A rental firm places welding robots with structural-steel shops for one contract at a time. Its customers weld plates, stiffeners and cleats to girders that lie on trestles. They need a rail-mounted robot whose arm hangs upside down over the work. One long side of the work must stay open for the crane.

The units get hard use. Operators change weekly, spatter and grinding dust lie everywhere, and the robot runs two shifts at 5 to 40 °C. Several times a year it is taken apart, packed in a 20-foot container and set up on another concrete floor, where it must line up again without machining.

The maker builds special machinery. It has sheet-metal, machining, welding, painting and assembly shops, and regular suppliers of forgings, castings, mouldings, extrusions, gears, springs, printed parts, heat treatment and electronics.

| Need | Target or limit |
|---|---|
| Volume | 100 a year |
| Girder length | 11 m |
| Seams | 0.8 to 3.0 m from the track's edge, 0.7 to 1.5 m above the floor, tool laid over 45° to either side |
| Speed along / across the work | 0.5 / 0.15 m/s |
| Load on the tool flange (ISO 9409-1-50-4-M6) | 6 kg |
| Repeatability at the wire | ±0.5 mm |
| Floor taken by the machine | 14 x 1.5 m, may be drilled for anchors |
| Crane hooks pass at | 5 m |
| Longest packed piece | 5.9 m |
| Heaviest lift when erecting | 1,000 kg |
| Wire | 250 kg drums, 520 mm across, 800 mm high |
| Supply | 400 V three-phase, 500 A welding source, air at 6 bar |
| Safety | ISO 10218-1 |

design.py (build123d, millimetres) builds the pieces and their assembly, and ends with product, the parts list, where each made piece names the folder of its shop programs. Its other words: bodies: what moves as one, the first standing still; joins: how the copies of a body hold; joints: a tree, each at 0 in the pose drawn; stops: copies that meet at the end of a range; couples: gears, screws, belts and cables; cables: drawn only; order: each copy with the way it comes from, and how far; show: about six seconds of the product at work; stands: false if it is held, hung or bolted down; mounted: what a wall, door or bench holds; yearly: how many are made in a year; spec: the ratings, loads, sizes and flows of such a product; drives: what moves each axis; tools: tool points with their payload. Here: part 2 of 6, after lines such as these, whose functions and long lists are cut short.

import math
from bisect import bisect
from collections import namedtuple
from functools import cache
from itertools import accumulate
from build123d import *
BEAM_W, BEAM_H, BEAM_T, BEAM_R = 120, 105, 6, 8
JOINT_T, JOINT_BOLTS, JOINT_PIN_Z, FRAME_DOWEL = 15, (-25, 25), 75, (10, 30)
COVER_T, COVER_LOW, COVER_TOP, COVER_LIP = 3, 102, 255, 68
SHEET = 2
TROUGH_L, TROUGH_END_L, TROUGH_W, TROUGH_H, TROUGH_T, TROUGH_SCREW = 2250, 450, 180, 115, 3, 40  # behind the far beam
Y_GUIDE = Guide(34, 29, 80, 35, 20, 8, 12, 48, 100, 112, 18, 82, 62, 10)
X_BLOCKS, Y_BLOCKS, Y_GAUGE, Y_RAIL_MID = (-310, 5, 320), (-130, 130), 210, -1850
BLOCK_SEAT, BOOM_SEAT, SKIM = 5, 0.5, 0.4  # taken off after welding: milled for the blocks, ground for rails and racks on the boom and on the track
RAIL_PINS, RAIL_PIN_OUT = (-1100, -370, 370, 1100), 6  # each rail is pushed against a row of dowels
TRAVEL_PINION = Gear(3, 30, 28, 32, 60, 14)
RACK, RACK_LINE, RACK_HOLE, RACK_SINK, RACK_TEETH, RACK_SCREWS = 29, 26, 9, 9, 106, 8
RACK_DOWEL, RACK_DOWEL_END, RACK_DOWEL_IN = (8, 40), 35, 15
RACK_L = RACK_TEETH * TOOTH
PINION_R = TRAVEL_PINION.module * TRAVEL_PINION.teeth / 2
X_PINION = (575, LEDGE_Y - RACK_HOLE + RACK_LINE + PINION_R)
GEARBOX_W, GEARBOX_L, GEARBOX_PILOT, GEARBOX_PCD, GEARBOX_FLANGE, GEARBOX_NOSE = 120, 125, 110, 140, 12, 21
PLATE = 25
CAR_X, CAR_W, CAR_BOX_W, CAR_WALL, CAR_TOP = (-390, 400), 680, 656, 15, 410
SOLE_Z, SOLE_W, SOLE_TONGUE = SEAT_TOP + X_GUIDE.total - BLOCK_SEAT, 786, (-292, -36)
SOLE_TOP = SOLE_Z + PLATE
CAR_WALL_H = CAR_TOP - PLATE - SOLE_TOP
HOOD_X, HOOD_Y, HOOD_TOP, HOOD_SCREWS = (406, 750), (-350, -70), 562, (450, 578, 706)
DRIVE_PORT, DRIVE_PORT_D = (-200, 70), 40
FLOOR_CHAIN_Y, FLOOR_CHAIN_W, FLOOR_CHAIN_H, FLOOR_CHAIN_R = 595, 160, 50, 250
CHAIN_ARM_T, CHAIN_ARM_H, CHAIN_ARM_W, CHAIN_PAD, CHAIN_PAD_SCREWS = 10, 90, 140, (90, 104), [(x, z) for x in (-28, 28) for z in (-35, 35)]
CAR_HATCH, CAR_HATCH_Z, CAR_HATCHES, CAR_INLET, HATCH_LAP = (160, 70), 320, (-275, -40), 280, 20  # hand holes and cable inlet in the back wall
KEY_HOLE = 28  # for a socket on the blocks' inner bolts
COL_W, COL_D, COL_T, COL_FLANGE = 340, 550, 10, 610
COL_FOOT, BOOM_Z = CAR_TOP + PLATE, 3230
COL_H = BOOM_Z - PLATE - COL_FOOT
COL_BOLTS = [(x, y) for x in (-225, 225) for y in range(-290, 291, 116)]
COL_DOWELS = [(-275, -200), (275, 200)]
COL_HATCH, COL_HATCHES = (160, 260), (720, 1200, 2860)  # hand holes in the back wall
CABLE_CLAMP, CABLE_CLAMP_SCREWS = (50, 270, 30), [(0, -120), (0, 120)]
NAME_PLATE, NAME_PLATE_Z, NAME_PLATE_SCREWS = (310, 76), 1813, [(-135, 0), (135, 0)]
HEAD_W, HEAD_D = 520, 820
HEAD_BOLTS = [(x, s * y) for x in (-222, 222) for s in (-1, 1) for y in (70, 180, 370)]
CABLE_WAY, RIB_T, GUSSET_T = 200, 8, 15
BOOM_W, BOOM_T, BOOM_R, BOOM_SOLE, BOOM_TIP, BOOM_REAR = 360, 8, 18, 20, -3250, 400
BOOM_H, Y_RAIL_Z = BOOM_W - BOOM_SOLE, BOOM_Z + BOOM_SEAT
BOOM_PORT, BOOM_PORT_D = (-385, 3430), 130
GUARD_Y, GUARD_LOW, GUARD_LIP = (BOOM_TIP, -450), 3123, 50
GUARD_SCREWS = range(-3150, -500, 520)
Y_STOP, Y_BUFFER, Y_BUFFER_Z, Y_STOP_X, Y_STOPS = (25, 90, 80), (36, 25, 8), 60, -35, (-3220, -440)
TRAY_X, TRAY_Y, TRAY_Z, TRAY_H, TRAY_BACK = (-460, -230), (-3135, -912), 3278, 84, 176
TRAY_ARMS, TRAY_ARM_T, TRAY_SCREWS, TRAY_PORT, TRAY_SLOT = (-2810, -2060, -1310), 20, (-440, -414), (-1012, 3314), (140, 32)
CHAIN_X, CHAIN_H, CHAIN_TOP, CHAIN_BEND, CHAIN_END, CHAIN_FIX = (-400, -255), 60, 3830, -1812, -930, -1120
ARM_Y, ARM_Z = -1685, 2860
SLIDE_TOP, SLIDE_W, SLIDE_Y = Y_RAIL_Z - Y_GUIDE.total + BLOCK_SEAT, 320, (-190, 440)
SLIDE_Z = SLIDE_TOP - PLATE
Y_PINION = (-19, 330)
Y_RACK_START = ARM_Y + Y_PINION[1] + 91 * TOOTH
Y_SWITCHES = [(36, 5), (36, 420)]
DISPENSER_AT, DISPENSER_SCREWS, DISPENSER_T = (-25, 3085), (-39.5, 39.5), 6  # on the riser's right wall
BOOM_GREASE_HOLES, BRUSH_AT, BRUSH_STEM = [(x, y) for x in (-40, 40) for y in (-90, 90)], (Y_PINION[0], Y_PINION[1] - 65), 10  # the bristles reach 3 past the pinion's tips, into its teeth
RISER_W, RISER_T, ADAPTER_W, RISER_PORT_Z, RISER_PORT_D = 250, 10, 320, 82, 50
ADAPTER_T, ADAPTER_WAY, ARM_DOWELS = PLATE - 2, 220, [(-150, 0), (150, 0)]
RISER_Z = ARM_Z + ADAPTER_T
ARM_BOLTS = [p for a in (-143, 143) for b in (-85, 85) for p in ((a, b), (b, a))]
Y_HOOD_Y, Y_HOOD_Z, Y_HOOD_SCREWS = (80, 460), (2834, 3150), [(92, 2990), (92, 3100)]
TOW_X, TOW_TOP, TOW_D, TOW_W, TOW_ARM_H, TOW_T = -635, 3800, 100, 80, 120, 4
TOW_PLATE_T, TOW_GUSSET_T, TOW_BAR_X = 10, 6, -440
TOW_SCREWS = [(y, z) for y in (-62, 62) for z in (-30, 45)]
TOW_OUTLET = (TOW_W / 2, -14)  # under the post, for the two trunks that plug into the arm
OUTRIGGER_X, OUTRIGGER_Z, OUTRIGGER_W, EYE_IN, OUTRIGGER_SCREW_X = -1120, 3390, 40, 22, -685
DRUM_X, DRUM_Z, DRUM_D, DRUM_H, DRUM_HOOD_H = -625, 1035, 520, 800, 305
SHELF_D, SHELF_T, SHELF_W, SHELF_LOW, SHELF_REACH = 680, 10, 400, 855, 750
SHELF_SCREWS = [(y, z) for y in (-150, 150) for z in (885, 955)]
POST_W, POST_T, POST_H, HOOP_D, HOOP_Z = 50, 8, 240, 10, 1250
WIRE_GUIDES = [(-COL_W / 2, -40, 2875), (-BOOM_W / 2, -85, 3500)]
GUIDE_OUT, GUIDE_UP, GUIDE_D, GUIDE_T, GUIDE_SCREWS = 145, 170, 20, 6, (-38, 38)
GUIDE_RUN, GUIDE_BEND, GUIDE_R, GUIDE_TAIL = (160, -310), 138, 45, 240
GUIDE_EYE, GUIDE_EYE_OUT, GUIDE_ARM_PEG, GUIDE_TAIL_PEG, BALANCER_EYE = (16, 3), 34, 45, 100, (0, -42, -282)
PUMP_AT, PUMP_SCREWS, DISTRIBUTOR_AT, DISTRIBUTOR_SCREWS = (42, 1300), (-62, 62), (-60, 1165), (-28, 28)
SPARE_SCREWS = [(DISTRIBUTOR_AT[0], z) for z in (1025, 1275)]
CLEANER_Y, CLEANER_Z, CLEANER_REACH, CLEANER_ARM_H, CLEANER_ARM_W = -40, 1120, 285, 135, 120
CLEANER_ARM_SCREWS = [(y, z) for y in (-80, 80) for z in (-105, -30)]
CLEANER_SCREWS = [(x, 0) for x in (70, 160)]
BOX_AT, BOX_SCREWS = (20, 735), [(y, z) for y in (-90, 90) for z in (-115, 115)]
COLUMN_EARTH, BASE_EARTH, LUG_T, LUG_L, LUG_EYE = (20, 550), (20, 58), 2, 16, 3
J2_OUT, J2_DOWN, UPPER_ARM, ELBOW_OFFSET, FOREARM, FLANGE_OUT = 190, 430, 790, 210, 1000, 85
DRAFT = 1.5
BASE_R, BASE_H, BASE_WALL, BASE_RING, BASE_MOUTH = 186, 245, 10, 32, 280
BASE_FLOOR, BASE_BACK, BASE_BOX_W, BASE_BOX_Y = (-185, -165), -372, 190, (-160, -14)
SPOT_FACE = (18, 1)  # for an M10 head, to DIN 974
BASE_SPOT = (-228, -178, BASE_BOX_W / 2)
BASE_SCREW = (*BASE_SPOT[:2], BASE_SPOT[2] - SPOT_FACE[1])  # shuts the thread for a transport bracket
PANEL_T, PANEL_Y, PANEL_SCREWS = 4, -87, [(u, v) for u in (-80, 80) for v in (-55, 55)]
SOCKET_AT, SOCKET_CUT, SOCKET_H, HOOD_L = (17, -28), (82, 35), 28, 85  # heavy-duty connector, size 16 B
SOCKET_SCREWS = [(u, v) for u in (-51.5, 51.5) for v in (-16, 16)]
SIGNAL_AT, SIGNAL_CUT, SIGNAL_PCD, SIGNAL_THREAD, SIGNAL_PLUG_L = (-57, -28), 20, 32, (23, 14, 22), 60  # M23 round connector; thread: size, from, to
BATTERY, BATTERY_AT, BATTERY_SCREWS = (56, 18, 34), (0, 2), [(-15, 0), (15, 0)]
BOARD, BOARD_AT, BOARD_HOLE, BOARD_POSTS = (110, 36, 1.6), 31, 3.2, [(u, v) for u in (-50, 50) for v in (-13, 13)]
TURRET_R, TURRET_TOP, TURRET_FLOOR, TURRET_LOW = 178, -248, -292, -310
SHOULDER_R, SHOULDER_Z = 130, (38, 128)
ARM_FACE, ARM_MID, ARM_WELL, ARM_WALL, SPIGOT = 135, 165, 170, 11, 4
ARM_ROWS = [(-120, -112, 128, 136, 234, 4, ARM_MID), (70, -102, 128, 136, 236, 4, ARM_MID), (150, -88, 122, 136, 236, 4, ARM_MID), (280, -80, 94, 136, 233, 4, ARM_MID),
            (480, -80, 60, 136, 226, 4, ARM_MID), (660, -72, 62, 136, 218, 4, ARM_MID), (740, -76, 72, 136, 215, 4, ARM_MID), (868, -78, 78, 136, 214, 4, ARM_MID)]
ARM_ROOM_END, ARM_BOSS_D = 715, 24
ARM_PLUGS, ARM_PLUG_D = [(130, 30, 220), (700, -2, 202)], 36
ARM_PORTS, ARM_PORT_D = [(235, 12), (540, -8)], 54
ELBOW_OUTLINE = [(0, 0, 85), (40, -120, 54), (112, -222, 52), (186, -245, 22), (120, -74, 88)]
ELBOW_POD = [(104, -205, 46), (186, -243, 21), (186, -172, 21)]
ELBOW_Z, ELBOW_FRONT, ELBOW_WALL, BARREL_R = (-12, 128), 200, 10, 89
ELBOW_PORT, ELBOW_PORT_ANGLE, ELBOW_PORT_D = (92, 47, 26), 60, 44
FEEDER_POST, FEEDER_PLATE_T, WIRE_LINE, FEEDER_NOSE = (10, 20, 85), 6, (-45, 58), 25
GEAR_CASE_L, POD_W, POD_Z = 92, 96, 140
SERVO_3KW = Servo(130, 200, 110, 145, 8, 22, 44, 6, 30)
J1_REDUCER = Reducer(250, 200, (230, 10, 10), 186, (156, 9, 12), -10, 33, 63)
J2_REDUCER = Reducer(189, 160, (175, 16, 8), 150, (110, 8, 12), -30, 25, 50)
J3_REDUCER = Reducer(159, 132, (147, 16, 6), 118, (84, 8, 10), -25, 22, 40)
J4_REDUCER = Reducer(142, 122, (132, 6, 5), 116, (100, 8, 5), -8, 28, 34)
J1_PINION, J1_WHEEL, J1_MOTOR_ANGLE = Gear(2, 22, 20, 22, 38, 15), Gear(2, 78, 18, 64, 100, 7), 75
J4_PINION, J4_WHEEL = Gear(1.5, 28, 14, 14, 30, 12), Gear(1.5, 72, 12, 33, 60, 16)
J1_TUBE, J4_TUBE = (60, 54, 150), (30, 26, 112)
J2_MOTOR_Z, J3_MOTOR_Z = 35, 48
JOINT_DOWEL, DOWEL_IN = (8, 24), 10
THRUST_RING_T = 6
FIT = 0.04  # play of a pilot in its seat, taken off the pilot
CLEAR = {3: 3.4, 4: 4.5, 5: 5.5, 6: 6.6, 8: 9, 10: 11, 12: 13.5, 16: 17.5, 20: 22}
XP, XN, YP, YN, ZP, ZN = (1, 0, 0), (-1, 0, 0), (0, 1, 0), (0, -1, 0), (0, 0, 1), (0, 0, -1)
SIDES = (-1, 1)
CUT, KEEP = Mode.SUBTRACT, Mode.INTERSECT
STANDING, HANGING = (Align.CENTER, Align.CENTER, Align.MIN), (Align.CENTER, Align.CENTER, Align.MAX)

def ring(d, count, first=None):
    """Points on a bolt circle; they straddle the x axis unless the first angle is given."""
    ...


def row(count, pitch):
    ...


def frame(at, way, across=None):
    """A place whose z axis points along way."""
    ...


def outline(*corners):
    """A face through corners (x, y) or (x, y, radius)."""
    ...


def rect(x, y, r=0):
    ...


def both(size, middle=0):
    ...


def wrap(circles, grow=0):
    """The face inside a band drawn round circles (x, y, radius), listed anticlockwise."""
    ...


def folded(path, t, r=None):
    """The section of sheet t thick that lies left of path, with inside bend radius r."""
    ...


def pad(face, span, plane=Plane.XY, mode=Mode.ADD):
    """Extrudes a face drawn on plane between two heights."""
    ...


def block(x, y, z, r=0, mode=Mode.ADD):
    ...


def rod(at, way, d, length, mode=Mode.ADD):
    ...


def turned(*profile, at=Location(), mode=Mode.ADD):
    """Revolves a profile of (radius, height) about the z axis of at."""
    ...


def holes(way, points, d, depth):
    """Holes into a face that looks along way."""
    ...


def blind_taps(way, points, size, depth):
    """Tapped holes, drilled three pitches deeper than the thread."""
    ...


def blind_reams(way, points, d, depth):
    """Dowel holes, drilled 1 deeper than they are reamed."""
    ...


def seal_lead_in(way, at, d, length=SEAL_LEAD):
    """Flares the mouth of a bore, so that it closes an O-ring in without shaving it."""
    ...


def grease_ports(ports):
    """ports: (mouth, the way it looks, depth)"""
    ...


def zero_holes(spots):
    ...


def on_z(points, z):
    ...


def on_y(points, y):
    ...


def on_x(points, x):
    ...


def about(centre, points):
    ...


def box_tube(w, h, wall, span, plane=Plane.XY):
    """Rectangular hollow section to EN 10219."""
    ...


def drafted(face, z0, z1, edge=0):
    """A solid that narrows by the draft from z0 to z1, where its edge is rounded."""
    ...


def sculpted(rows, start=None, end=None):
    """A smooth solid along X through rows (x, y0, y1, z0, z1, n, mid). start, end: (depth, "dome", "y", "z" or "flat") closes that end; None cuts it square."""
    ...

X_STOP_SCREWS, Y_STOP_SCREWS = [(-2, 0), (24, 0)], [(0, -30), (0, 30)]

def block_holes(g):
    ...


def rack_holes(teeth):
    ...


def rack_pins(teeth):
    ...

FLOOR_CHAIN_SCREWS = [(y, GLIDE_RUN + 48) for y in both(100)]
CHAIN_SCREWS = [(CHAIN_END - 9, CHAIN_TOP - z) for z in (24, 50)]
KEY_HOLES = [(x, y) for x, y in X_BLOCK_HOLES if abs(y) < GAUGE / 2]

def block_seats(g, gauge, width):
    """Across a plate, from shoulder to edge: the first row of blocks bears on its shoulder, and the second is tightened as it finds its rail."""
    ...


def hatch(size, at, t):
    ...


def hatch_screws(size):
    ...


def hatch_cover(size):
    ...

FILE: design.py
def make_chain_arm():
    """Reaches over the rail cover and down to the floor chain's moving end."""
    root, (inner, outer), (under, top), low = CAR_BOX_W / 2 + CHAIN_ARM_T, both(CHAIN_ARM_W, FLOOR_CHAIN_Y), both(CHAIN_ARM_H, CAR_HATCH_Z), FLOOR_CHAIN_SCREWS[0][1] - 16
    with BuildPart() as arm:
        pad(outline((root, top), (root, under), (inner, under, 30), (inner, low, 5), (outer, low, 5), (outer, top, 100)), (0, CHAIN_ARM_T))
        holes(ZN, on_z(about((FLOOR_CHAIN_Y, 0), FLOOR_CHAIN_SCREWS), 0), CLEAR[8], CHAIN_ARM_T)
    return arm.part


def make_carriage_end():
    with BuildPart() as end:
        block(both(CAR_BOX_W - 2 * CAR_WALL), (0, CAR_WALL_H), both(CAR_WALL))
    return end.part


def make_carriage_drive_end():
    with BuildPart() as end:
        add(make_carriage_end())
        holes(ZP, [(*DRIVE_PORT, CAR_WALL / 2)], DRIVE_PORT_D, CAR_WALL)
    return end.part


def make_carriage_rib():
    """Stands under a side wall of the column"""
    with BuildPart() as rib:
        add(make_carriage_end())
        block(both(320), (30, CAR_WALL_H - 30), both(CAR_WALL), 30, CUT)
    return rib.part


def make_carriage_top():
    with BuildPart() as top:
        block(CAR_X, both(CAR_W), (0, PLATE), 3)
        holes(ZP, [(0, 0, PLATE)], CABLE_WAY, PLATE)
        holes(ZP, on_z(KEY_HOLES, PLATE), KEY_HOLE, PLATE)
        holes(ZP, on_z(COL_BOLTS, PLATE), 20, PLATE)
        holes(ZP, on_z(COL_DOWELS, PLATE), 16, PLATE)
    return top.part


def make_apron():
    """Closes the gap under the carriage, and meets the buffers."""
    w = SOLE_W / 2
    with BuildPart() as apron:
        pad(outline((-w, PLATE), (-w, -8, 3), (-228, -8, 3), (-228, -29, 3), (300, -29, 3), (300, -8, 3), (w, -8, 3), (w, PLATE)), (0, COVER_T))
    return apron.part


def make_drive_hood():
    (left, right), (front, back) = HOOD_X, HOOD_Y
    with BuildPart() as hood:
        pad(folded([(left, back), (left, front), (right, front), (right, back)], SHEET), (0, HOOD_TOP - SOLE_TOP))
        block(HOOD_X, (front, SOLE_TONGUE[0]), (0, COVER_TOP + 4 - SOLE_TOP), mode=CUT)
        pad(rect(both(DRIVE_PORT_D + 10, DRIVE_PORT[0]), (-20, DRIVE_PORT[1] + 25), 15), (left, left + SHEET), Plane.YZ, CUT)  # open below, so that it lifts off the cables
    return hood.part


def make_drive_hood_lid():
    (front, back), high = HOOD_Y, HOOD_TOP - SOLE_TOP
    inside = (HOOD_X[0] + SHEET, HOOD_X[1] - SHEET)
    with BuildPart() as lid:
        pad(folded([(back + 32, SHEET), (back, SHEET), (back, high), (front + SHEET, high)], SHEET), inside, Plane.YZ)
        block(inside, (front + SHEET, back + 32), (0, high), SHEET, KEEP)
        holes(ZP, [(x, back + 20, SHEET) for x in HOOD_SCREWS], CLEAR[6], SHEET)
        for z in row(5, 30):  # vents for the motor
            pad(rect(both(200, X_PINION[0]), both(8, 200 + z), 4), (-back, SHEET - back), Plane.XZ, CUT)
    return lid.part


# ======== Column


def make_column_foot():
    with BuildPart() as foot:
        block(both(COL_FLANGE), both(CAR_W), (0, PLATE), 5)
        holes(ZP, [(0, 0, PLATE)], CABLE_WAY, PLATE)
        holes(ZP, on_z(COL_BOLTS, PLATE), CLEAR[20], PLATE)
        holes(ZP, on_z(COL_DOWELS, PLATE), 16, PLATE)
    return foot.part


def column_wall(width, *patterns):
    """patterns: (diameter, [(across, height above the floor), ...])"""
    with BuildPart() as wall:
        block(both(width), (0, COL_H), both(COL_T))
        for size, points in patterns:
            holes(ZP, on_z(about((0, -COL_FOOT), points), COL_T / 2), size, COL_T)
    return wall.part


def make_column_left():
    return column_wall(COL_D, (10, SHELF_SCREWS), (6, [(WIRE_GUIDES[0][1], WIRE_GUIDES[0][2] + z) for z in GUIDE_SCREWS]))


def make_column_right():
    return column_wall(COL_D, (8, about((CLEANER_Y, CLEANER_Z), CLEANER_ARM_SCREWS)), (6, [*about(BOX_AT, BOX_SCREWS), COLUMN_EARTH]), (DRIVE_PORT_D, [BOX_AT]))


def make_column_front():
    fittings = about(PUMP_AT, [(x, 0) for x in PUMP_SCREWS]) + about(DISTRIBUTOR_AT, [(0, z) for z in DISTRIBUTOR_SCREWS]) + about((0, NAME_PLATE_Z), NAME_PLATE_SCREWS) + SPARE_SCREWS
    return column_wall(COL_W - 2 * COL_T, (6, fittings), (CLEAR[16], [PUMP_AT, DISTRIBUTOR_AT]))


def make_name_plate():
    with BuildPart() as plate:
        block(both(NAME_PLATE[0]), both(NAME_PLATE[1]), (0, SHEET), 4)
        holes(ZN, on_z(NAME_PLATE_SCREWS, 0), CLEAR[6], SHEET)
    return plate.part


def make_column_back():
    with BuildPart() as wall:
        add(column_wall(COL_W - 2 * COL_T, (6, [p for z in COL_HATCHES for p in about((0, z), hatch_screws(COL_HATCH))])))
        for z in COL_HATCHES:
            hatch(COL_HATCH, (0, z - COL_FOOT), COL_T)
    return wall.part


def make_column_hatch():
    return hatch_cover(COL_HATCH)


def make_column_diaphragm():
    with BuildPart() as plate:
        block(both(COL_W - 2 * COL_T), both(COL_D - 2 * COL_T), (0, RIB_T), 20)
        holes(ZP, [(0, 0, RIB_T)], CABLE_WAY, RIB_T)
        holes(ZP, on_z(CABLE_CLAMP_SCREWS, RIB_T), 8, RIB_T)
    return plate.part


def make_cable_clamp():
    """Bridges a diaphragm's hole and bears the cables' weight. Its split frame and rubber inserts are drawn as one"""
    w, long, high = CABLE_CLAMP
    with BuildPart() as clamp:
        block(both(w), both(long), (0, high), 6)
        holes(ZN, on_z(CABLE_CLAMP_SCREWS, 0), CLEAR[8], high)
        for line in (POWER, HOSES, WELDING, SIGNAL, Y_CABLE, *Y_SWITCH_LEADS):
            holes(ZN, [(0, line.column, 0)], line.d, high)
    return clamp.part


def make_column_head():
    with BuildPart() as head:
        block(both(HEAD_W), both(HEAD_D), (0, PLATE), 5)
        holes(ZP, [(0, 0, PLATE)], CABLE_WAY, PLATE)
        holes(ZP, on_z(HEAD_BOLTS, PLATE), 20, PLATE)
    return head.part


def gusset(out, along, t=GUSSET_T, eye=0):
    with BuildPart() as plate:
        pad(outline((0, 0), (out, 0), (out, 20 + 3 * eye), (15, along), (0, along)), both(t))
        if eye:
            holes(ZP, [(out / 2, 3.5 * eye, t / 2)], eye, t)
    return plate.part


def make_foot_gusset():
    return gusset(60, 210, eye=24)


def make_head_gusset():
    return gusset(85, 480)


def make_side_gusset():
    """The column is slung by the holes in these."""
    with BuildPart() as plate:
        add(make_head_gusset())
        holes(ZP, [(40, 45, GUSSET_T / 2)], 40, GUSSET_T)
    return plate.part


def make_boom_gusset():
    return gusset(75, 190)


def make_tow_gusset():
    return gusset(110, 100, t=TOW_GUSSET_T)


# ======== Boom. Its pieces have their origin over the column's centre, on the underside of the sole.

Y_RACK_X, Y_RACKS = Y_PINION[0] + PINION_R, [RACK_TEETH, RACK_TEETH, RACK_TEETH // 2]
Y_RACK_HOLES = [(Y_RACK_X + RACK_LINE - RACK_HOLE, Y_RACK_START - y) for y in rack_holes(sum(Y_RACKS))]
Y_RACK_PINS = [(Y_RACK_X - y, Y_RACK_START - k * RACK_L - x) for k, teeth in enumerate(Y_RACKS) for x, y in rack_pins(teeth)]
Y_RAIL_PINS = [(x, Y_RAIL_MID + y) for x in both(Y_GAUGE - Y_GUIDE.w - JOINT_DOWEL[0]) for y in RAIL_PINS]
BOOM_SEATS, BOOM_SEAT_END = [*(both(Y_GUIDE.w + 2, x) for x in both(Y_GAUGE)), both(RACK + 2, Y_RACK_X + RACK_LINE - RACK / 2)], -455
Y_STOP_MIDS = [y + side * Y_STOP[0] / 2 for y, side in zip(Y_STOPS, SIDES)]
TRAY_PAD, TRAY_PAD_T, TRAY_PAD_Z = (80, 130), 8, 3322
TRAY_PAD_SCREWS = [(y, z) for y in (-26, 26) for z in (-45, 45)]


def make_boom_sole():
    w, ear, d = BOOM_W / 2, HEAD_W / 2, HEAD_D / 2
    with BuildPart() as sole:
        pad(outline((-w, BOOM_TIP), (w, BOOM_TIP), (w, -d, 10), (ear, -d, 5), (ear, d, 5), (-ear, d, 5), (-ear, -d, 5), (-w, -d, 10)), (0, BOOM_SOLE))
        for seat in BOOM_SEATS:
            block(seat, (BOOM_TIP, BOOM_SEAT_END), (0, BOOM_SEAT), mode=CUT)
        holes(ZN, [(0, 0, 0)], CABLE_WAY, BOOM_SOLE)
        holes(ZN, on_z(Y_RAIL_PINS + Y_RACK_PINS, 0), RACK_DOWEL[0], BOOM_SOLE)
        holes(ZN, on_z(HEAD_BOLTS, 0), CLEAR[20], BOOM_SOLE)
        holes(ZN, on_z([(x, Y_RAIL_MID + y) for x in both(Y_GAUGE) for y in row(Y_GUIDE.count, Y_GUIDE.pitch)] + Y_RACK_HOLES, 0), 8, BOOM_SOLE)
        holes(ZN, [(Y_STOP_X + x, y, 0) for y in Y_STOP_MIDS for _, x in Y_STOP_SCREWS], 10, BOOM_SOLE)
        for side in SIDES:
            blind_taps((side, 0, 0), [(side * w, y, BOOM_SOLE / 2) for y in GUARD_SCREWS], 6, 12)
    return sole.part


def boom_half(side):
    """One side and half of the top; the two are welded along the crown."""
    path = [(side * BOOM_W / 2, BOOM_SOLE), (side * BOOM_W / 2, BOOM_W), (0, BOOM_W)]
    with BuildPart() as half:
        pad(folded(path[::side], BOOM_T, BOOM_R), (RIB_T - BOOM_REAR, -BOOM_TIP - RIB_T), Plane.XZ)
    return half.part


def make_boom_left():
    wall, (_, guide_y, guide_z) = -BOOM_W / 2, WIRE_GUIDES[1]
    with BuildPart() as half:
        add(boom_half(-1))
        holes(XN, [(wall, BOOM_PORT[0], BOOM_PORT[1] - BOOM_Z)], BOOM_PORT_D, BOOM_T)
        pad(rect(both(TRAY_SLOT[0], TRAY_PORT[0]), both(TRAY_SLOT[1], TRAY_PORT[1] - BOOM_Z), 15), (wall, wall + BOOM_T), Plane.YZ, CUT)  # cable outlet
        holes(XN, [(wall, guide_y, guide_z + z - BOOM_Z) for z in GUIDE_SCREWS], 6, BOOM_T)
        holes(XN, [(wall, *p) for y in TRAY_ARMS for p in about((y, TRAY_PAD_Z - BOOM_Z), TRAY_PAD_SCREWS)], 8, BOOM_T)
    return half.part


def make_boom_right():
    return boom_half(1)


def make_boom_cap():
    w, r = BOOM_W / 2, BOOM_R + BOOM_T
    with BuildPart() as cap:
        pad(outline((-w, 0), (w, 0), (w, BOOM_H, r), (-w, BOOM_H, r)), both(RIB_T))
        holes(ZP, [(x, z, RIB_T / 2) for x in (-70, 70) for z in (215, 305)], CLEAR[8], RIB_T)
    return cap.part


def make_boom_diaphragm():
    with BuildPart() as plate:
        block(both(BOOM_W - 2 * BOOM_T), (0, BOOM_H - BOOM_T), both(RIB_T), 25)
        holes(ZP, [(0, 150, RIB_T / 2)], CABLE_WAY, RIB_T)
    return plate.part


LIFT_BOSS = (45, 30)


def make_lifting_boss():
    """Takes an M16 eye bolt while the boom is lifted on."""
    with BuildPart() as boss:
        Cylinder(LIFT_BOSS[0] / 2, LIFT_BOSS[1], align=STANDING)
        holes(ZN, [(0, 0, 0)], 16, LIFT_BOSS[1])
    return boss.part


GUARD_H = BOOM_Z + BOOM_SOLE + 2 - GUARD_LOW


def make_rail_guard():
    """Its lip reaches under the slide plate."""
    with BuildPart() as guard:
        pad(folded([(COVER_T - GUARD_LIP, 0), (COVER_T, 0), (COVER_T, GUARD_H)], COVER_T), both(GUARD_Y[1] - GUARD_Y[0]), Plane.XZ)
        holes(XP, [(COVER_T, y - sum(GUARD_Y) / 2, BOOM_Z + BOOM_SOLE / 2 - GUARD_LOW) for y in GUARD_SCREWS], CLEAR[6], COVER_T)
    return guard.part


def make_guard_end():
    with BuildPart() as end:
        block((COVER_T - GUARD_LIP, 0), (COVER_T, BOOM_Z - GUARD_LOW - 1), both(COVER_T), COVER_T)
    return end.part


def make_tray_pad():
    with BuildPart() as plate:
        block(both(TRAY_PAD[0]), both(TRAY_PAD[1]), (0, TRAY_PAD_T), 5)
        holes(ZN, on_z(TRAY_PAD_SCREWS, 0), CLEAR[8], TRAY_PAD_T)
    return plate.part


def make_tray_arm():
    root = -BOOM_W / 2 - TRAY_PAD_T
    with BuildPart() as arm:
        pad(outline((TRAY_X[0], 0), (TRAY_X[0], -45, 3), (root, -45), (root, 95), (root - 15, 95), (TRAY_X[1] + 8, 0, 5)), both(TRAY_ARM_T))
        blind_taps(YP, [(x, 0, 0) for x in TRAY_SCREWS], 6, 13)
    return arm.part


def make_chain_tray():
    (outer, inner), (front, back) = TRAY_X, TRAY_Y
    with BuildPart() as tray:
        pad(folded([(outer, TRAY_H), (outer, 0), (inner, 0), (inner, TRAY_H)], TROUGH_T), (3 * TROUGH_T - back, -front), Plane.XZ)
        pad(folded([(back - 20, 0), (back, 0), (back, TRAY_BACK)], TROUGH_T), (outer + 3 * TROUGH_T, inner - 3 * TROUGH_T), Plane.YZ)
        pad(rect(both(TRAY_SLOT[0], TRAY_PORT[0]), both(TRAY_SLOT[1], TRAY_PORT[1] - TRAY_Z), 15), (inner - TROUGH_T, inner), Plane.YZ, CUT)  # cable inlet
        holes(ZN, [(x, y, 0) for x in TRAY_SCREWS for y in (*TRAY_ARMS, CHAIN_FIX + 20)], CLEAR[6], TROUGH_T)
    return tray.part


# ======== Slide. Its pieces have their origin on the J1 axis.

Y_BLOCK_HOLES = [(x + v, y + u) for x in both(Y_GAUGE) for y in Y_BLOCKS for u, v in block_holes(Y_GUIDE)]
TOW_ARM_Z = RISER_Z + RISER_PORT_Z
TOW_LOW = TOW_ARM_Z - TOW_ARM_H / 2
TOW_ARM_L, TOW_POST_L, TOW_HEAD_L = -TOW_X - RISER_W / 2 - TOW_PLATE_T, TOW_TOP - TOW_LOW, TOW_BAR_X - TOW_X


def make_slide_plate():
    with BuildPart() as plate:
        block(both(SLIDE_W), SLIDE_Y, (0, PLATE), 8)
        for seat in block_seats(Y_GUIDE, Y_GAUGE, SLIDE_W):
            block(seat, SLIDE_Y, (PLATE - BLOCK_SEAT, PLATE), mode=CUT)
        holes(ZN, on_z(Y_BLOCK_HOLES, 0), CLEAR[Y_GUIDE.bolt], PLATE)
        holes(ZN, on_z(about(Y_PINION, ring(GEARBOX_PCD, 4)), 0), 8, PLATE)
        holes(ZN, [(*Y_PINION, 0)], GEARBOX_PILOT + 0.6, PLATE)
        holes(ZN, on_z(Y_SWITCHES, 0), 12, PLATE)
        holes(ZN, on_z(BOOM_GREASE_HOLES, 0), CLEAR[6], PLATE)
        holes(ZN, [(*BRUSH_AT, 0)], BRUSH_STEM, PLATE)
    return plate.part


def make_riser():
    w = RISER_W / 2
    with BuildPart() as riser:
        box_tube(RISER_W, RISER_W, RISER_T, (0, SLIDE_Z - RISER_Z))
        for way in (XN, YP):  # cable ports
            holes(way, [(way[0] * w, way[1] * w, RISER_PORT_Z)], RISER_PORT_D, RISER_T)
        holes(XN, on_x(about((0, RISER_PORT_Z), TOW_SCREWS), -w), 8, RISER_T)
        across, high = DISPENSER_AT[0], DISPENSER_AT[1] - RISER_Z
        holes(XP, [(w, across, high)], CLEAR[16], RISER_T)
        holes(XP, [(w, across + y, high) for y in DISPENSER_SCREWS], 6, RISER_T)
        holes(YP, [(BRUSH_AT[0], w, high - 5)], 10, RISER_T)  # for the brush's grease line
        for side in SIDES:
            holes((side, 0, 0), on_x(about((0, -RISER_Z), Y_HOOD_SCREWS), side * w), 6, RISER_T)
    return riser.part


def make_grease_dispenser():
    """Battery, pump and cartridge in one; its five outlets look into the riser."""
    with BuildPart() as dispenser:
        block(both(94), both(50), (0, DISPENSER_T), 4)
        block(both(64), both(50), (DISPENSER_T, 70))
        rod((0, -20, 38), YN, 60, 125)
        holes(ZN, [(x, 0, 0) for x in DISPENSER_SCREWS], CLEAR[6], DISPENSER_T)
    return dispenser.part


def make_grease_brush():
    """Wipes grease on the Y pinion, which carries it along the racks. Its bristles are drawn as the pinion's tips press them back."""
    r = BRUSH_STEM / 2
    with BuildPart() as brush:
        turned((0, -PLATE), (r, -PLATE), (r, 0), (10, 0), (10, 11), (20, 11), (20, 36), (0, 36))
        rod((0, Y_PINION[1] - BRUSH_AT[1], 0), ZP, 2 * (PINION_R + TRAVEL_PINION.module + FIT), 40, CUT)
    return brush.part


def make_arm_adapter():
    """Faced after welding; a key reaches the blocks' inner screws through its opening."""
    with BuildPart() as plate:
        block(both(ADAPTER_W), both(ADAPTER_W), (0, ADAPTER_T), 8)
        block(both(ADAPTER_WAY), both(ADAPTER_WAY), (0, ADAPTER_T), 20, CUT)
        holes(ZN, on_z(ARM_BOLTS, 0), CLEAR[16], ADAPTER_T)
        holes(ZN, on_z(ARM_DOWELS, 0), FRAME_DOWEL[0], ADAPTER_T)
    return plate.part


def make_slide_hood_side():
    (front, back), (low, top), step = Y_HOOD_Y, Y_HOOD_Z, BASE_R + 6
    with BuildPart() as side:
        pad(outline((front, top - low, 3), (front, 80, 3), (step, 80, 3), (step, 0), (back, 0, 2 * SHEET), (back, top - low)), both(SHEET))
        holes(ZP, [(back - 62, 100, SHEET / 2)], 84, SHEET)
        holes(ZP, on_z(about((0, -low), Y_HOOD_SCREWS), SHEET / 2), CLEAR[6], SHEET)
    return side.part


def make_slide_hood():
    with BuildPart() as hood:
        pad(folded([(BASE_R + 6, 0), (Y_HOOD_Y[1], 0), (Y_HOOD_Y[1], Y_HOOD_Z[1] - Y_HOOD_Z[0])], SHEET), both(RISER_W), Plane.YZ)
    return hood.part


def make_tow_plate():
    with BuildPart() as plate:
        block(both(146), (-62, 68), (0, TOW_PLATE_T), 5)
        holes(ZN, [(0, 0, 0)], RISER_PORT_D + 20, TOW_PLATE_T)
        holes(ZN, on_z(TOW_SCREWS, 0), CLEAR[8], TOW_PLATE_T)
    return plate.part


def mitred_tube(height, length, start, end):
    """A tube along x whose upper face is shorter than the lower by start and end."""
    with BuildPart() as tube:
        box_tube(TOW_D, height, TOW_T, (0, length), Plane.YZ)
        pad(outline((0, -height / 2), (length, -height / 2), (length - end, height / 2), (start, height / 2)), both(TOW_D), Plane.XZ, KEEP)
    return tube.part


def make_tow_arm():
    with BuildPart() as arm:
        add(mitred_tube(TOW_ARM_H, TOW_ARM_L, TOW_W, 0))
        holes(ZN, [(*TOW_OUTLET, -TOW_ARM_H / 2)], ARM_PORT_D, TOW_T)
    return arm.part


def make_tow_post():
    return mitred_tube(TOW_W, TOW_POST_L, TOW_ARM_H, TOW_W)


def make_tow_head():
    return mitred_tube(TOW_W, TOW_HEAD_L, TOW_W, 0)


def make_tow_bar():
    """Runs beside the chain's upper run to its moving end, and roofs the cables."""
    front = ARM_Y - TOW_D / 2 - 20 - CHAIN_END
    with BuildPart() as bar:
        pad(folded([(CHAIN_X[0] - TOW_BAR_X - 1, 0), (0, 0), (0, -CHAIN_H - 6)], COVER_T), (0, -front), Plane.XZ)
        block((0, COVER_T), both(TOW_D - 20, ARM_Y - CHAIN_END), (-CHAIN_H - 6, TOW_TOP - TOW_T - CHAIN_TOP), mode=CUT)
        holes(XN, on_x(about((-CHAIN_END, -CHAIN_TOP), CHAIN_SCREWS), 0), CLEAR[6], COVER_T)
    return bar.part


def make_outrigger():
    with BuildPart() as tube:
        box_tube(OUTRIGGER_W, OUTRIGGER_W, TOW_T, (0, TOW_X - OUTRIGGER_X), Plane.YZ)
        holes(ZN, [(EYE_IN, 0, -OUTRIGGER_W / 2)], 8, TOW_T)
        holes(ZP, [(OUTRIGGER_SCREW_X - OUTRIGGER_X, 0, OUTRIGGER_W / 2)], 8, TOW_T)
    return tube.part


def make_balancer():
    with BuildPart() as balancer:
        rod((0, 0, 0), ZP, 8, 12)
        rod((0, 0, 0), ZN, 20, 8)
        with Locations(frame((0, 0, -28), YP)):
            Torus(19, 4)
        rod((0, 0, -46), ZN, 14, 30)
        turned((0, -40), (30, -40, 8), (62, -22, 10), (62, 22, 10), (30, 40, 8), (0, 40), at=frame((0, 0, -132), XP))
        rod((0, -42, -170), ZN, 14, 55)
        rod((0, -42, -220), ZN, 5, 47)
        with Locations(frame(BALANCER_EYE, YP)):  # carries the wire conduit
            Torus(*GUIDE_EYE)
    return balancer.part


# ======== Fittings on the column

SHELF_ROOT = -COL_W / 2 - SHELF_T
SHELF_H = DRUM_Z - SHELF_T - SHELF_LOW


def make_shelf_back():
    with BuildPart() as plate:
        block(both(SHELF_W), (0, SHELF_H + SHELF_T), (0, SHELF_T), 4)
        holes(ZN, on_z(about((0, -SHELF_LOW), SHELF_SCREWS), 0), CLEAR[10], SHELF_T)
    return plate.part


def make_shelf_cheek():
    with BuildPart() as plate:
        pad(outline((0, 0), (0, SHELF_H), (-SHELF_REACH, SHELF_H), (-SHELF_REACH, SHELF_H - 55), (-400, SHELF_H - 55), (-400, SHELF_H - 75)), both(SHELF_T))
    return plate.part


def make_shelf_bar():
    with BuildPart() as bar:
        block(both(SHELF_W - 4 * SHELF_T), (-55, 0), both(SHELF_T))
    return bar.part


def make_shelf_plate():
    with BuildPart() as plate:
        Cylinder(SHELF_D / 2, SHELF_T, align=HANGING)
        with PolarLocations(SHELF_D / 2, 4):
            Box(2 * POST_T, POST_W + 0.4, SHELF_T, align=HANGING, mode=CUT)
    return plate.part


def make_shelf_post():
    with BuildPart() as post:
        block(both(POST_W), (0, POST_H), (0, POST_T), 3)
    return post.part


HOOP_R, HOOP_ANGLE = math.hypot(SHELF_D, POST_W) / 2 + HOOP_D / 2, 358


def make_hoop():
    with BuildPart() as hoop:
        with BuildSketch(Plane.XZ), Locations((HOOP_R, 0)):
            Circle(HOOP_D / 2)
        revolve(revolution_arc=HOOP_ANGLE)
    return hoop.part


def make_drum():
    r = DRUM_D / 2
    with BuildPart() as drum:
        turned((0, 0), (r, 0, 4), (r, DRUM_H), (r - 5, DRUM_H), (r - 5, 560), (170, 560), (170, 10), (0, 10))
    return drum.part


def make_drum_hood():
    r = DRUM_D / 2
    with BuildPart() as hood:
        turned((r, -12), (r + 2, -12), (r + 2, 3), (42, DRUM_HOOD_H), (10, DRUM_HOOD_H), (10, DRUM_HOOD_H - 8), (44, DRUM_HOOD_H - 8), (r - 5, 5), (r - 5, 0), (r, 0))
    return hood.part


def make_wire_outlet():
    with BuildPart() as outlet:
        turned((2, -12), (10, -12), (10, 0), (32, 0), (32, 14), (18, 22), (18, 50), (10, 54), (10, 74), (2, 74))
    return outlet.part


def make_guide_plate():
    with BuildPart() as plate:
        block(both(70), both(104), (0, GUIDE_T), 8)
        holes(ZN, [(0, z, 0) for z in GUIDE_SCREWS], CLEAR[6], GUIDE_T)
    return plate.part


def make_guide_arm():
    w, top = GUIDE_D / 2, GUIDE_UP - GUIDE_D / 2
    with BuildPart() as arm:
        pad(outline((-GUIDE_T, -w), (-GUIDE_T, w), (w - GUIDE_OUT, w, 5), (w - GUIDE_OUT, top), (-w - GUIDE_OUT, top), (-w - GUIDE_OUT, -w, 5)), both(SHELF_T))
        holes(ZP, [(-GUIDE_OUT, GUIDE_ARM_PEG, SHELF_T / 2)], RACK_DOWEL[0], SHELF_T)
    return arm.part


GUIDE_TAIL_AT = Pos(0, GUIDE_RUN[1], -GUIDE_R) * Rot(GUIDE_BEND, 0, 0) * Pos(0, 0, GUIDE_R)  # the tail runs along its -y

def make_guide_tube():
    with BuildPart() as tube:
        with BuildLine(Plane.YZ) as path:
            run = Line((GUIDE_RUN[0], 0), (GUIDE_RUN[1], 0))
            bend = CenterArc((GUIDE_RUN[1], -GUIDE_R), GUIDE_R, 90, GUIDE_BEND)
            Line(bend @ 1, bend @ 1 + (bend % 1) * GUIDE_TAIL)
        with BuildSketch(Plane.XZ.offset(-(run @ 0).X)):
            Circle(GUIDE_D / 2)
            Circle(GUIDE_D / 2 - SHEET, mode=CUT)
        sweep(path=path.wire())
        with Locations(GUIDE_TAIL_AT * Pos(0, -GUIDE_TAIL_PEG, 0)):
            Cylinder(RACK_DOWEL[0] / 2, 2 * GUIDE_D, mode=CUT)
    return tube.part


def make_plug(bore, d, head):
    r = bore / 2 + 0.1
    with BuildPart() as plug:
        turned((0, -10), (r - 1, -10), (r, -8), (r, 0), (d / 2, 0), (d / 2, head, head - 1), (0, head))
    return plug.part


def make_tube_plug():
    return make_plug(GUIDE_D - 2 * SHEET, GUIDE_D, 3)


def make_guide_eye():
    with BuildPart() as eye:
        add(make_tube_plug())
        rod((0, 0, 0), ZP, 5, GUIDE_EYE_OUT - GUIDE_EYE[0])
        with Locations(frame((0, 0, GUIDE_EYE_OUT), YP)):
            Torus(*GUIDE_EYE)
    return eye.part


def make_grease_pump():
    with BuildPart() as pump:
        block(both(146), (-6, 0), (-22, 22))
        block(both(96), (-112, -6), (-25, 40), 14)
        turned((0, 40), (55, 40), (55, 52), (50, 52), (50, 252, 8), (0, 252), at=Pos(0, -62, 0))
        for x in row(3, 30):
            rod((x, -85, -25), ZN, 16, 24)
        holes(YP, [(x, 0, 0) for x in PUMP_SCREWS], CLEAR[6], 6)
    return pump.part


def make_grease_distributor():
    with BuildPart() as distributor:
        block(both(36), both(84), (0, 22), 10)
        holes(ZN, [(0, z, 0) for z in DISTRIBUTOR_SCREWS], CLEAR[6], 22)
    return distributor.part


def make_cleaner_plate():
    with BuildPart() as plate:
        block(both(190), (-CLEANER_ARM_H - 10, 10), (0, SHELF_T), 5)
        holes(ZN, on_z(CLEANER_ARM_SCREWS, 0), CLEAR[8], SHELF_T)
    return plate.part


def make_cleaner_arm():
    w = CLEANER_ARM_W / 2
    with BuildPart() as arm:
        pad(folded([(w, 0), (-w, 0), (-w, -CLEANER_ARM_H)], BEAM_T, BEAM_R), (SHELF_T, CLEANER_REACH), Plane.YZ)
        holes(ZP, on_z(CLEANER_SCREWS, 0), CLEAR[8], BEAM_T)
        pad(rect((95, 165), (-100, -42), 8), (w - BEAM_T, w), Plane.XZ, CUT)
    return arm.part


def make_torch_cleaner():
    """Reamer with nozzle clamp, spray bottle, wire cutter and chute."""
    with BuildPart() as cleaner:
        block((50, 285), both(92), (0, 10), 5)
        block((95, 140), (-30, 40), (10, 250), 5)
        block((130, 250), (-20, 40), (60, 200))
        pad(outline((222, 10), (395, 10), (420, 210), (410, 300, 8), (250, 300, 8)), (-90, 60), Plane.XZ)
        for x in (270, 335):
            rod((x, -68, 25), ZP, 56, 115)
        block((335, 400), (-105, -55), (150, 255), 6)
        pad(outline((300, 15), (385, -105, 4), (440, -105, 4), (535, -25, 4), (410, 100)), (-40, 58), Plane.XZ)
        for x, y, d, high in ((330, 55, 46, 55), (385, -30, 36, 45)):
            rod((x, y, 300), ZP, d, high)
            rod((x, y, 300 + high), ZP, 14, 30)
        holes(ZN, on_z(CLEANER_SCREWS, 0), CLEAR[8], 10)
    return cleaner.part


def make_junction_box():
    with BuildPart() as box:
        block(both(240), both(260), (0, 3), 5)
        block(both(240), both(190), (3, 200), 6)
        holes(ZN, on_z(BOX_SCREWS, 0), CLEAR[6], 3)
    return box.part


# ======== Arm: base and turret, with their origin in the mounting face

UPRIGHT = frame((0, 0, 0), YP)
J2 = (J2_OUT, -J2_DOWN)
J2_SEAT, J3_SEAT = ARM_FACE - J2_REDUCER.face, ARM_FACE - J3_REDUCER.face
J1_MOTOR = ring(J1_WHEEL.module * (J1_WHEEL.teeth + J1_PINION.teeth), 1, -J1_MOTOR_ANGLE)[0]
J1_SEAL = (J1_TUBE[0], 75, 8)
BASE_ZEROS = [((0, 7 - BASE_H, -BASE_R), ZN)]
BASE_DRAINS = ring(250, 6)  # they also hold the casting on the mill
SLOPE = math.tan(math.radians(DRAFT))


def bolts(pattern):
    return ring(*pattern[:2])


def dowel_spot(r):
    return r.out_screws[0] / 2, 0


def base_box(inset):
    """The connector box behind the base, or the room inside it."""
    low, top, back = BASE_BOX_Y[0] + inset, BASE_BOX_Y[1] - inset, BASE_BACK - 20 + 4 * inset
    side = outline((back, top), (back, low), (-335, low, 40), (-180, low - 72, 40), (-100, low - 72), (-100, top))
    return [drafted(side, 0, s * (BASE_BOX_W / 2 - inset), 14 - inset / 2) for s in SIDES]


@cache
def base_skin():
    with BuildPart() as skin:
        turned((0, 0), (BASE_R - 3, 0), (BASE_R - 3, -60), (BASE_R, 20 - BASE_H), (BASE_R, -BASE_H), (0, -BASE_H), at=UPRIGHT)
        add(base_box(0))
    return skin.part


@cache
def base_room():
    r, (under, over) = BASE_R - 3 - BASE_WALL, BASE_FLOOR
    with BuildPart() as room:
        add(base_box(BASE_WALL))
        block((-r - 5, 0), (-BASE_H, over - 3), both(BASE_BOX_W), mode=CUT)
        turned((0, 0), (BASE_R, 0), (BASE_R, -BASE_RING), (0, -BASE_RING), at=UPRIGHT, mode=CUT)
        turned((0, over - 3), (BASE_R, over - 3), (BASE_R, -BASE_H), (0, -BASE_H), at=UPRIGHT, mode=CUT)
        turned((0, 10), (BASE_MOUTH / 2, 10), (BASE_MOUTH / 2, -BASE_RING, 4), (r, -BASE_RING - 12, 8), (r, over - 3, 8), (98, over - 3), (94, over), (0, over), at=UPRIGHT)
        turned((0, under - SPIGOT), (100, under - SPIGOT), (106, under + 3), (r, under + 3, 8), (r + 3, -BASE_H - 10), (0, -BASE_H - 10), at=UPRIGHT)
        pad(rect(both(104, PANEL_Y), both(146), 10), (BASE_BACK - 30, BASE_BACK + 30), Plane.YZ)
    return room.part


def make_base():
    under, over = BASE_FLOOR
    with BuildPart() as base:
        add(base_skin())
        add(base_room(), mode=CUT)
        split(bisect_by=Plane.YZ.offset(BASE_BACK))
        holes(YN, [(0, under - SPIGOT, 0)], J1_REDUCER.out_d, SPIGOT)
        holes(YN, [(0, under, 0)], J1_SEAL[1], J1_SEAL[2])
        holes(YN, [(0, under, 0)], J1_TUBE[0] + 6, over - under)
        holes(YN, on_y(bolts(J1_REDUCER.out_screws), under), CLEAR[12], over - under)
        blind_taps(YP, on_y(ARM_BOLTS, 0), 16, 26)
        blind_reams(YP, on_y(ARM_DOWELS, 0), FRAME_DOWEL[0], FRAME_DOWEL[1] / 2)
        holes(ZP, [BASE_SPOT], *SPOT_FACE)
        blind_taps(ZP, [BASE_SCREW], 10, 23)
        zero_holes(BASE_ZEROS)
        holes(YP, on_y([BASE_EARTH], over), 6, over - under)
        holes(YN, on_y([dowel_spot(J1_REDUCER)], under), JOINT_DOWEL[0], over - under)
        holes(YP, on_y(BASE_DRAINS, over), CLEAR[6], over - under)
        blind_taps(XN, [(BASE_BACK, PANEL_Y + v, u) for u, v in PANEL_SCREWS], 5, 11)
    return base.part


def make_connector_panel():
    with BuildPart() as panel:
        block(both(176), both(128), (0, PANEL_T), 8)
        block(both(SOCKET_CUT[0], SOCKET_AT[0]), both(SOCKET_CUT[1], SOCKET_AT[1]), (0, PANEL_T), 3, CUT)
        holes(ZN, on_z(about(SOCKET_AT, SOCKET_SCREWS), 0), 4, PANEL_T)
        holes(ZN, [(*SIGNAL_AT, 0)], SIGNAL_CUT, PANEL_T)
        holes(ZN, on_z(about(SIGNAL_AT, ring(SIGNAL_PCD, 4)), 0), 3, PANEL_T)
        holes(ZN, on_z(PANEL_SCREWS, 0), CLEAR[5], PANEL_T)
        holes(ZN, on_z(about((0, BOARD_AT), BOARD_POSTS), 0), 4.2, PANEL_T)
        holes(ZN, on_z(about(BATTERY_AT, BATTERY_SCREWS), 0), CLEAR[4], PANEL_T)
    return panel.part


HOOD_LOCKS = [(-53, 0), (53, 0)]


def make_socket():
    with BuildPart() as socket:
        block(both(116), both(43), (0, 4), 4)
        block(both(93), both(43), (4, SOCKET_H), 5)
        block(both(116), both(12), (4, SOCKET_H), 3)
        block(both(SOCKET_CUT[0] - 2), both(SOCKET_CUT[1] - 1), (-18, 0), 3)
        block(both(78), both(34), (12, SOCKET_H), 3, CUT)
        block(both(4), (13, 17), (12, SOCKET_H))
        holes(ZN, on_z(SOCKET_SCREWS, 0), CLEAR[4], 4)
        holes(ZP, on_z(HOOD_LOCKS, SOCKET_H), 4, 14)
    return socket.part


def make_power_plug():
    """A hood with its gland, locked on the socket by two screws."""
    with BuildPart() as plug:
        block(both(93), both(43), (0, HOOD_L - 25), 5)
        block(both(116), both(12), (0, 6), 3)
        block(both(77.6), both(33.6), (13 - SOCKET_H, 0), 3)
        block(both(4.4), (12.8, 17), (13 - SOCKET_H, 0), mode=CUT)
        hexagon(36, (HOOD_L - 25, HOOD_L))
        holes(ZN, on_z(HOOD_LOCKS, 0), CLEAR[4], 6)
    return plug.part


def make_signal_socket():
    size, _, top = SIGNAL_THREAD
    with BuildPart() as socket:
        block(both(29), both(29), (0, 4), 3)
        turned((0, -18), (9.8, -18), (9.8, 10), (size / 2, 10), (size / 2, top), (0, top))
        holes(ZN, on_z(ring(SIGNAL_PCD, 4), 0), CLEAR[3], 4)
    return socket.part


def make_signal_plug():
    size, start, top = SIGNAL_THREAD
    with BuildPart() as plug:
        turned((size / 2, start), (13.5, start), (13.5, start + 18), (11, start + 20), (11, SIGNAL_PLUG_L - 8), (8, SIGNAL_PLUG_L), (0, SIGNAL_PLUG_L), (0, top), (size / 2, top))
    return plug.part


def make_encoder_battery():
    with BuildPart() as pack:
        block(both(BATTERY[0]), both(BATTERY[1]), (0, BATTERY[2]), 4)
        holes(ZN, on_z(BATTERY_SCREWS, 0), 4, 10)
    return pack.part


def make_encoder_board():
    with BuildPart() as board:
        block(both(BOARD[0]), both(BOARD[1]), (0, BOARD[2]))
        holes(ZN, on_z(BOARD_POSTS, 0), BOARD_HOLE, BOARD[2])
    return board.part


SHOULDER = [(*J2, SHOULDER_R), (110, -282, 20), (-118, -284, 22)]
TURRET_DRAINS = [(133, -15), (-108, -78), (0, 136)]  # they also hold the casting on the mill
STOP_LUG = rect((-250, -120), (-306, TURRET_TOP - 5), 10)
TURRET_PORTS = [*(((TURRET_R * x, TURRET_TOP - 18, TURRET_R * z), (x, 0, z), 96) for x, z in ring(2, 10, 69)[:2]),  # J1 inlet and vent, between the reducer's screws
                ((-66, TURRET_LOW + 3, 15), YN, 16), ((J2_OUT + 73, -J2_DOWN, J2_MOTOR_Z), ZN, 20)]  # J1 drain and J2 outlet
TURRET_ZEROS = [((0, TURRET_TOP - 7, -TURRET_R), ZN), ((J2_OUT + SHOULDER_R - 1, -J2_DOWN, 108), XP)]


@cache
def turret_skin():
    """The disc with its lug and motor pad, and the shoulder that hangs from it."""
    low, (far, near), (x, z) = TURRET_LOW + 3, SHOULDER_Z, J1_MOTOR
    with BuildPart() as skin:
        turned((0, TURRET_TOP), (TURRET_R, TURRET_TOP), (TURRET_R, TURRET_TOP - 26, 10), (142, low), (0, low), at=UPRIGHT)
        pad(outline((low, 0), (low + 200 * SLOPE, 200), (low - 10, 200), (low - 10, -200), (low + 200 * SLOPE, -200)), both(400), Plane.YZ, CUT)
        add([drafted(STOP_LUG, 0, side * 50, 8) for side in SIDES])
        add(drafted(rect(both(140, x), (low, TURRET_TOP - 8), 3), 0, z - 66))
        add(drafted(wrap(SHOULDER), far, near, 14))
    return skin.part


@cache
def shoulder_room():
    with BuildPart() as room:
        pad(wrap(SHOULDER, -13), (SHOULDER_Z[0] - 1, SHOULDER_Z[1] - 14))
        rod((*J2, 0), ZP, 2 * SHOULDER_R - 36, SHOULDER_Z[1], CUT)
        block(both(800), (TURRET_LOW - 6, 0), (0, SHOULDER_Z[1]), mode=CUT)
        block((J2_OUT - 85, 400), (-600, 0), (0, SHOULDER_Z[1]), mode=CUT)
    return room.part


def make_turret():
    (x, z), near = J1_MOTOR, SHOULDER_Z[1]
    with BuildPart() as turret:
        add(turret_skin())
        add(shoulder_room(), mode=CUT)
        pad(rect(both(126, x), both(126, z), 12), (-TURRET_LOW - 12, -TURRET_LOW), Plane.XZ)
        rod((*J2, J2_MOTOR_Z), ZP, 170, 5)
        # J1: reducer pilot, gear room, harness tube and motor seat
        holes(YP, [(0, TURRET_TOP, 0)], J1_REDUCER.pilot, 1 - J1_REDUCER.rear)
        seal_lead_in(YP, (0, TURRET_TOP, 0), J1_REDUCER.pilot)
        holes(YP, [(0, TURRET_TOP, 0)], 168, TURRET_TOP - TURRET_FLOOR)
        holes(YP, [(0, TURRET_TOP, 0)], J1_TUBE[0], TURRET_TOP - TURRET_LOW)
        blind_taps(YP, on_y(J1_CASE_BOLTS, TURRET_TOP), 10, 20)
        holes(YN, [(x, TURRET_LOW, z)], SERVO_3KW.pilot, 6)
        holes(YN, [(x, TURRET_LOW, z)], 52, 48)
        blind_taps(YN, on_y(about(J1_MOTOR, ring(SERVO_3KW.pcd, 4)), TURRET_LOW), 8, 12)
        holes(YP, on_y(TURRET_DRAINS, TURRET_TOP), CLEAR[6], TURRET_TOP - TURRET_LOW)
        # J2: reducer seat and motor seat
        holes(ZP, [(*J2, near)], J2_REDUCER.d + 3, near - J2_SEAT)
        holes(ZP, [(*J2, J2_SEAT)], J2_REDUCER.pilot, 1 - J2_REDUCER.rear)
        seal_lead_in(ZP, (*J2, J2_SEAT), J2_REDUCER.pilot)
        holes(ZP, [(*J2, near)], 60, near - J2_MOTOR_Z)
        blind_taps(ZP, on_z(about(J2, bolts(J2_REDUCER.case_screws)), J2_SEAT), 8, 18)
        holes(ZN, [(*J2, J2_MOTOR_Z)], SERVO_3KW.pilot, 6)
        blind_taps(ZN, on_z(about(J2, ring(SERVO_3KW.pcd, 4)), J2_MOTOR_Z), 8, 12)
        grease_ports(TURRET_PORTS)
        zero_holes(TURRET_ZEROS)
    return turret.part


J1_CASE_BOLTS = ring(*J1_REDUCER.case_screws[:2], 180 / J1_REDUCER.case_screws[1] - J1_MOTOR_ANGLE)


def guide_tube(d, bore, length, seat):
    """Keeps the harness off the gears and the grease off the harness; its seat is 0.07 tight."""
    r = d / 2
    with BuildPart() as tube:
        turned((bore / 2, 1), (bore / 2 + 1, 0), (r + 0.035, 0), (r + 0.035, seat), (r - 0.05, seat + 1), (r - 0.05, length - 2), (r - 0.8, length), (bore / 2 + 1, length), (bore / 2, length - 1))
    return tube.part


def make_j1_tube():
    return guide_tube(*J1_TUBE, 16)


def make_j4_tube():
    return guide_tube(*J4_TUBE, 13)


# ======== Upper arm: x runs from J2 to J3

ARM_HUBS = [(0, J2_REDUCER, 136), (UPPER_ARM, J3_REDUCER, 106)]  # place, reducer, width of the screw well
ARM_BOSS = (ARM_FACE - SPIGOT - 3, ARM_WELL + 3)
UPPER_ARM_ZEROS = [((0, ARM_ROWS[0][2] + 1, ARM_MID), YP), ((UPPER_ARM, ARM_ROWS[-1][1] - 1, ARM_MID), YN)]


@cache
def upper_arm_skin():
    with BuildPart() as skin:
        add(sculpted(ARM_ROWS, (-ARM_ROWS[0][0], "z"), (ARM_ROWS[-1][0] - UPPER_ARM, "z")))
        for (x, reducer, well), (u, v, floor) in zip(ARM_HUBS, ARM_PLUGS):
            turned((0, ARM_FACE - SPIGOT), (reducer.out_d / 2 + 8, ARM_FACE - SPIGOT), (reducer.out_d / 2 + 10, ARM_MID - 2), (0, ARM_MID - 2), at=Pos(x, 0, 0))
            scoop = [(x, 0, well / 2 + 4), (u, v, 27)]
            loft([Plane.XY.offset(floor) * wrap(scoop), Plane.XY.offset(floor + 20) * wrap(scoop, 12)], ruled=True, mode=CUT)
    return skin.part


@cache
def upper_arm_room():
    rows = [(x, y0 + ARM_WALL, y1 - ARM_WALL, z0 + ARM_WALL, z1 - ARM_WALL - (14 if not 200 < x < 600 else 0), n, mid) for x, y0, y1, z0, z1, n, mid in ARM_ROWS[:-1]]
    start = rows[0][0] + ARM_WALL
    with BuildPart() as room:
        add(sculpted([(start, *rows[0][1:]), *rows[1:-1], (ARM_ROOM_END, *rows[-1][1:])], (-start, "z"), (12, "flat")))
        rod((0, 0, ARM_FACE), ZP, ARM_HUBS[0][2] + 2 * ARM_WALL, 100, CUT)
    return room.part


def make_upper_arm():
    with BuildPart() as arm:
        add(upper_arm_skin())
        add(upper_arm_room(), mode=CUT)
        for x, reducer, well in ARM_HUBS:
            rod((x, 0, ARM_WELL), ZP, well, 80, CUT)
            holes(ZN, [(x, 0, ARM_FACE - SPIGOT)], reducer.out_d, SPIGOT)
            holes(ZP, [(x + dowel_spot(reducer)[0], 0, ARM_WELL)], JOINT_DOWEL[0], ARM_WELL - ARM_FACE)
            rod((x, 0, ARM_BOSS[0]), ZP, ARM_BOSS_D, ARM_BOSS[1] - ARM_BOSS[0])
            holes(ZP, [(x, 0, ARM_BOSS[1])], 8, ARM_BOSS[1] - ARM_BOSS[0])  # grease inlet
            holes(ZP, on_z(about((x, 0), bolts(reducer.out_screws)), ARM_WELL), CLEAR[reducer.out_screws[2]], ARM_WELL - ARM_FACE)
        holes(ZP, ARM_PLUGS, ARM_PLUG_D, 24)
        holes(ZN, on_z(ARM_PORTS, ARM_FACE - SPIGOT), ARM_PORT_D, 30)
        zero_holes(UPPER_ARM_ZEROS)
    return arm.part


def thrust_ring(reducer, well):
    """Spreads the reducer screws' preload over the aluminium, to 130 MPa."""
    circle, _, size = reducer.out_screws
    with BuildPart() as washer:
        Cylinder(well / 2 - 1, THRUST_RING_T, align=STANDING)
        holes(ZN, [(0, 0, 0)], 2 * circle - well, THRUST_RING_T)
        holes(ZN, on_z(bolts(reducer.out_screws), 0), CLEAR[size], THRUST_RING_T)
    return washer.part


def make_j2_thrust_ring():
    return thrust_ring(*ARM_HUBS[0][1:])


def make_j3_thrust_ring():
    return thrust_ring(*ARM_HUBS[1][1:])


def make_core_plug():
    r = ARM_PLUG_D / 2 + 0.03
    with BuildPart() as plug:
        turned((0, -8), (r - 0.6, -8), (r, -6.5), (r, 0), (r + 4, 0), (r + 4, 3), (r - 2, 7), (0, 7))
    return plug.part


# ======== Elbow, with its origin on J3

J4_AXIS = frame((0, -ELBOW_OFFSET, 0), XP)
J4_MOTOR_Z = J4_WHEEL.module * (J4_WHEEL.teeth + J4_PINION.teeth) / 2
J4_SEAT = GEAR_CASE_L + 2 - J4_REDUCER.face
ELBOW_MOUTH = [(0, 0, 58), (27, J4_MOTOR_Z + 26, 9), (-27, J4_MOTOR_Z + 26, 9)]
ELBOW_PORT_WAY = (*ring(2, 1, ELBOW_PORT_ANGLE)[0], 0)
ELBOW_GREASE, ELBOW_ZEROS = [((-84, 0, 66), XN, 28)], [((-83, 0, 85), XN)]  # the J3 outlet
FEEDER_PLATE_Z = ELBOW_Z[0] + 1 - FEEDER_POST[2]


@cache
def elbow_skin():
    with BuildPart() as skin:
        add([drafted(wrap(ELBOW_OUTLINE), 0, z, 2) for z in (ELBOW_Z[0] + 1, J3_SEAT - 2)])
        add(drafted(wrap(ELBOW_POD), 10, ELBOW_Z[1], 8))
        turned((0, 72), (52, 72, 24), (BARREL_R, ELBOW_FRONT - 35, 60), (BARREL_R, ELBOW_FRONT + 8), (0, ELBOW_FRONT + 8), at=J4_AXIS)
    return skin.part
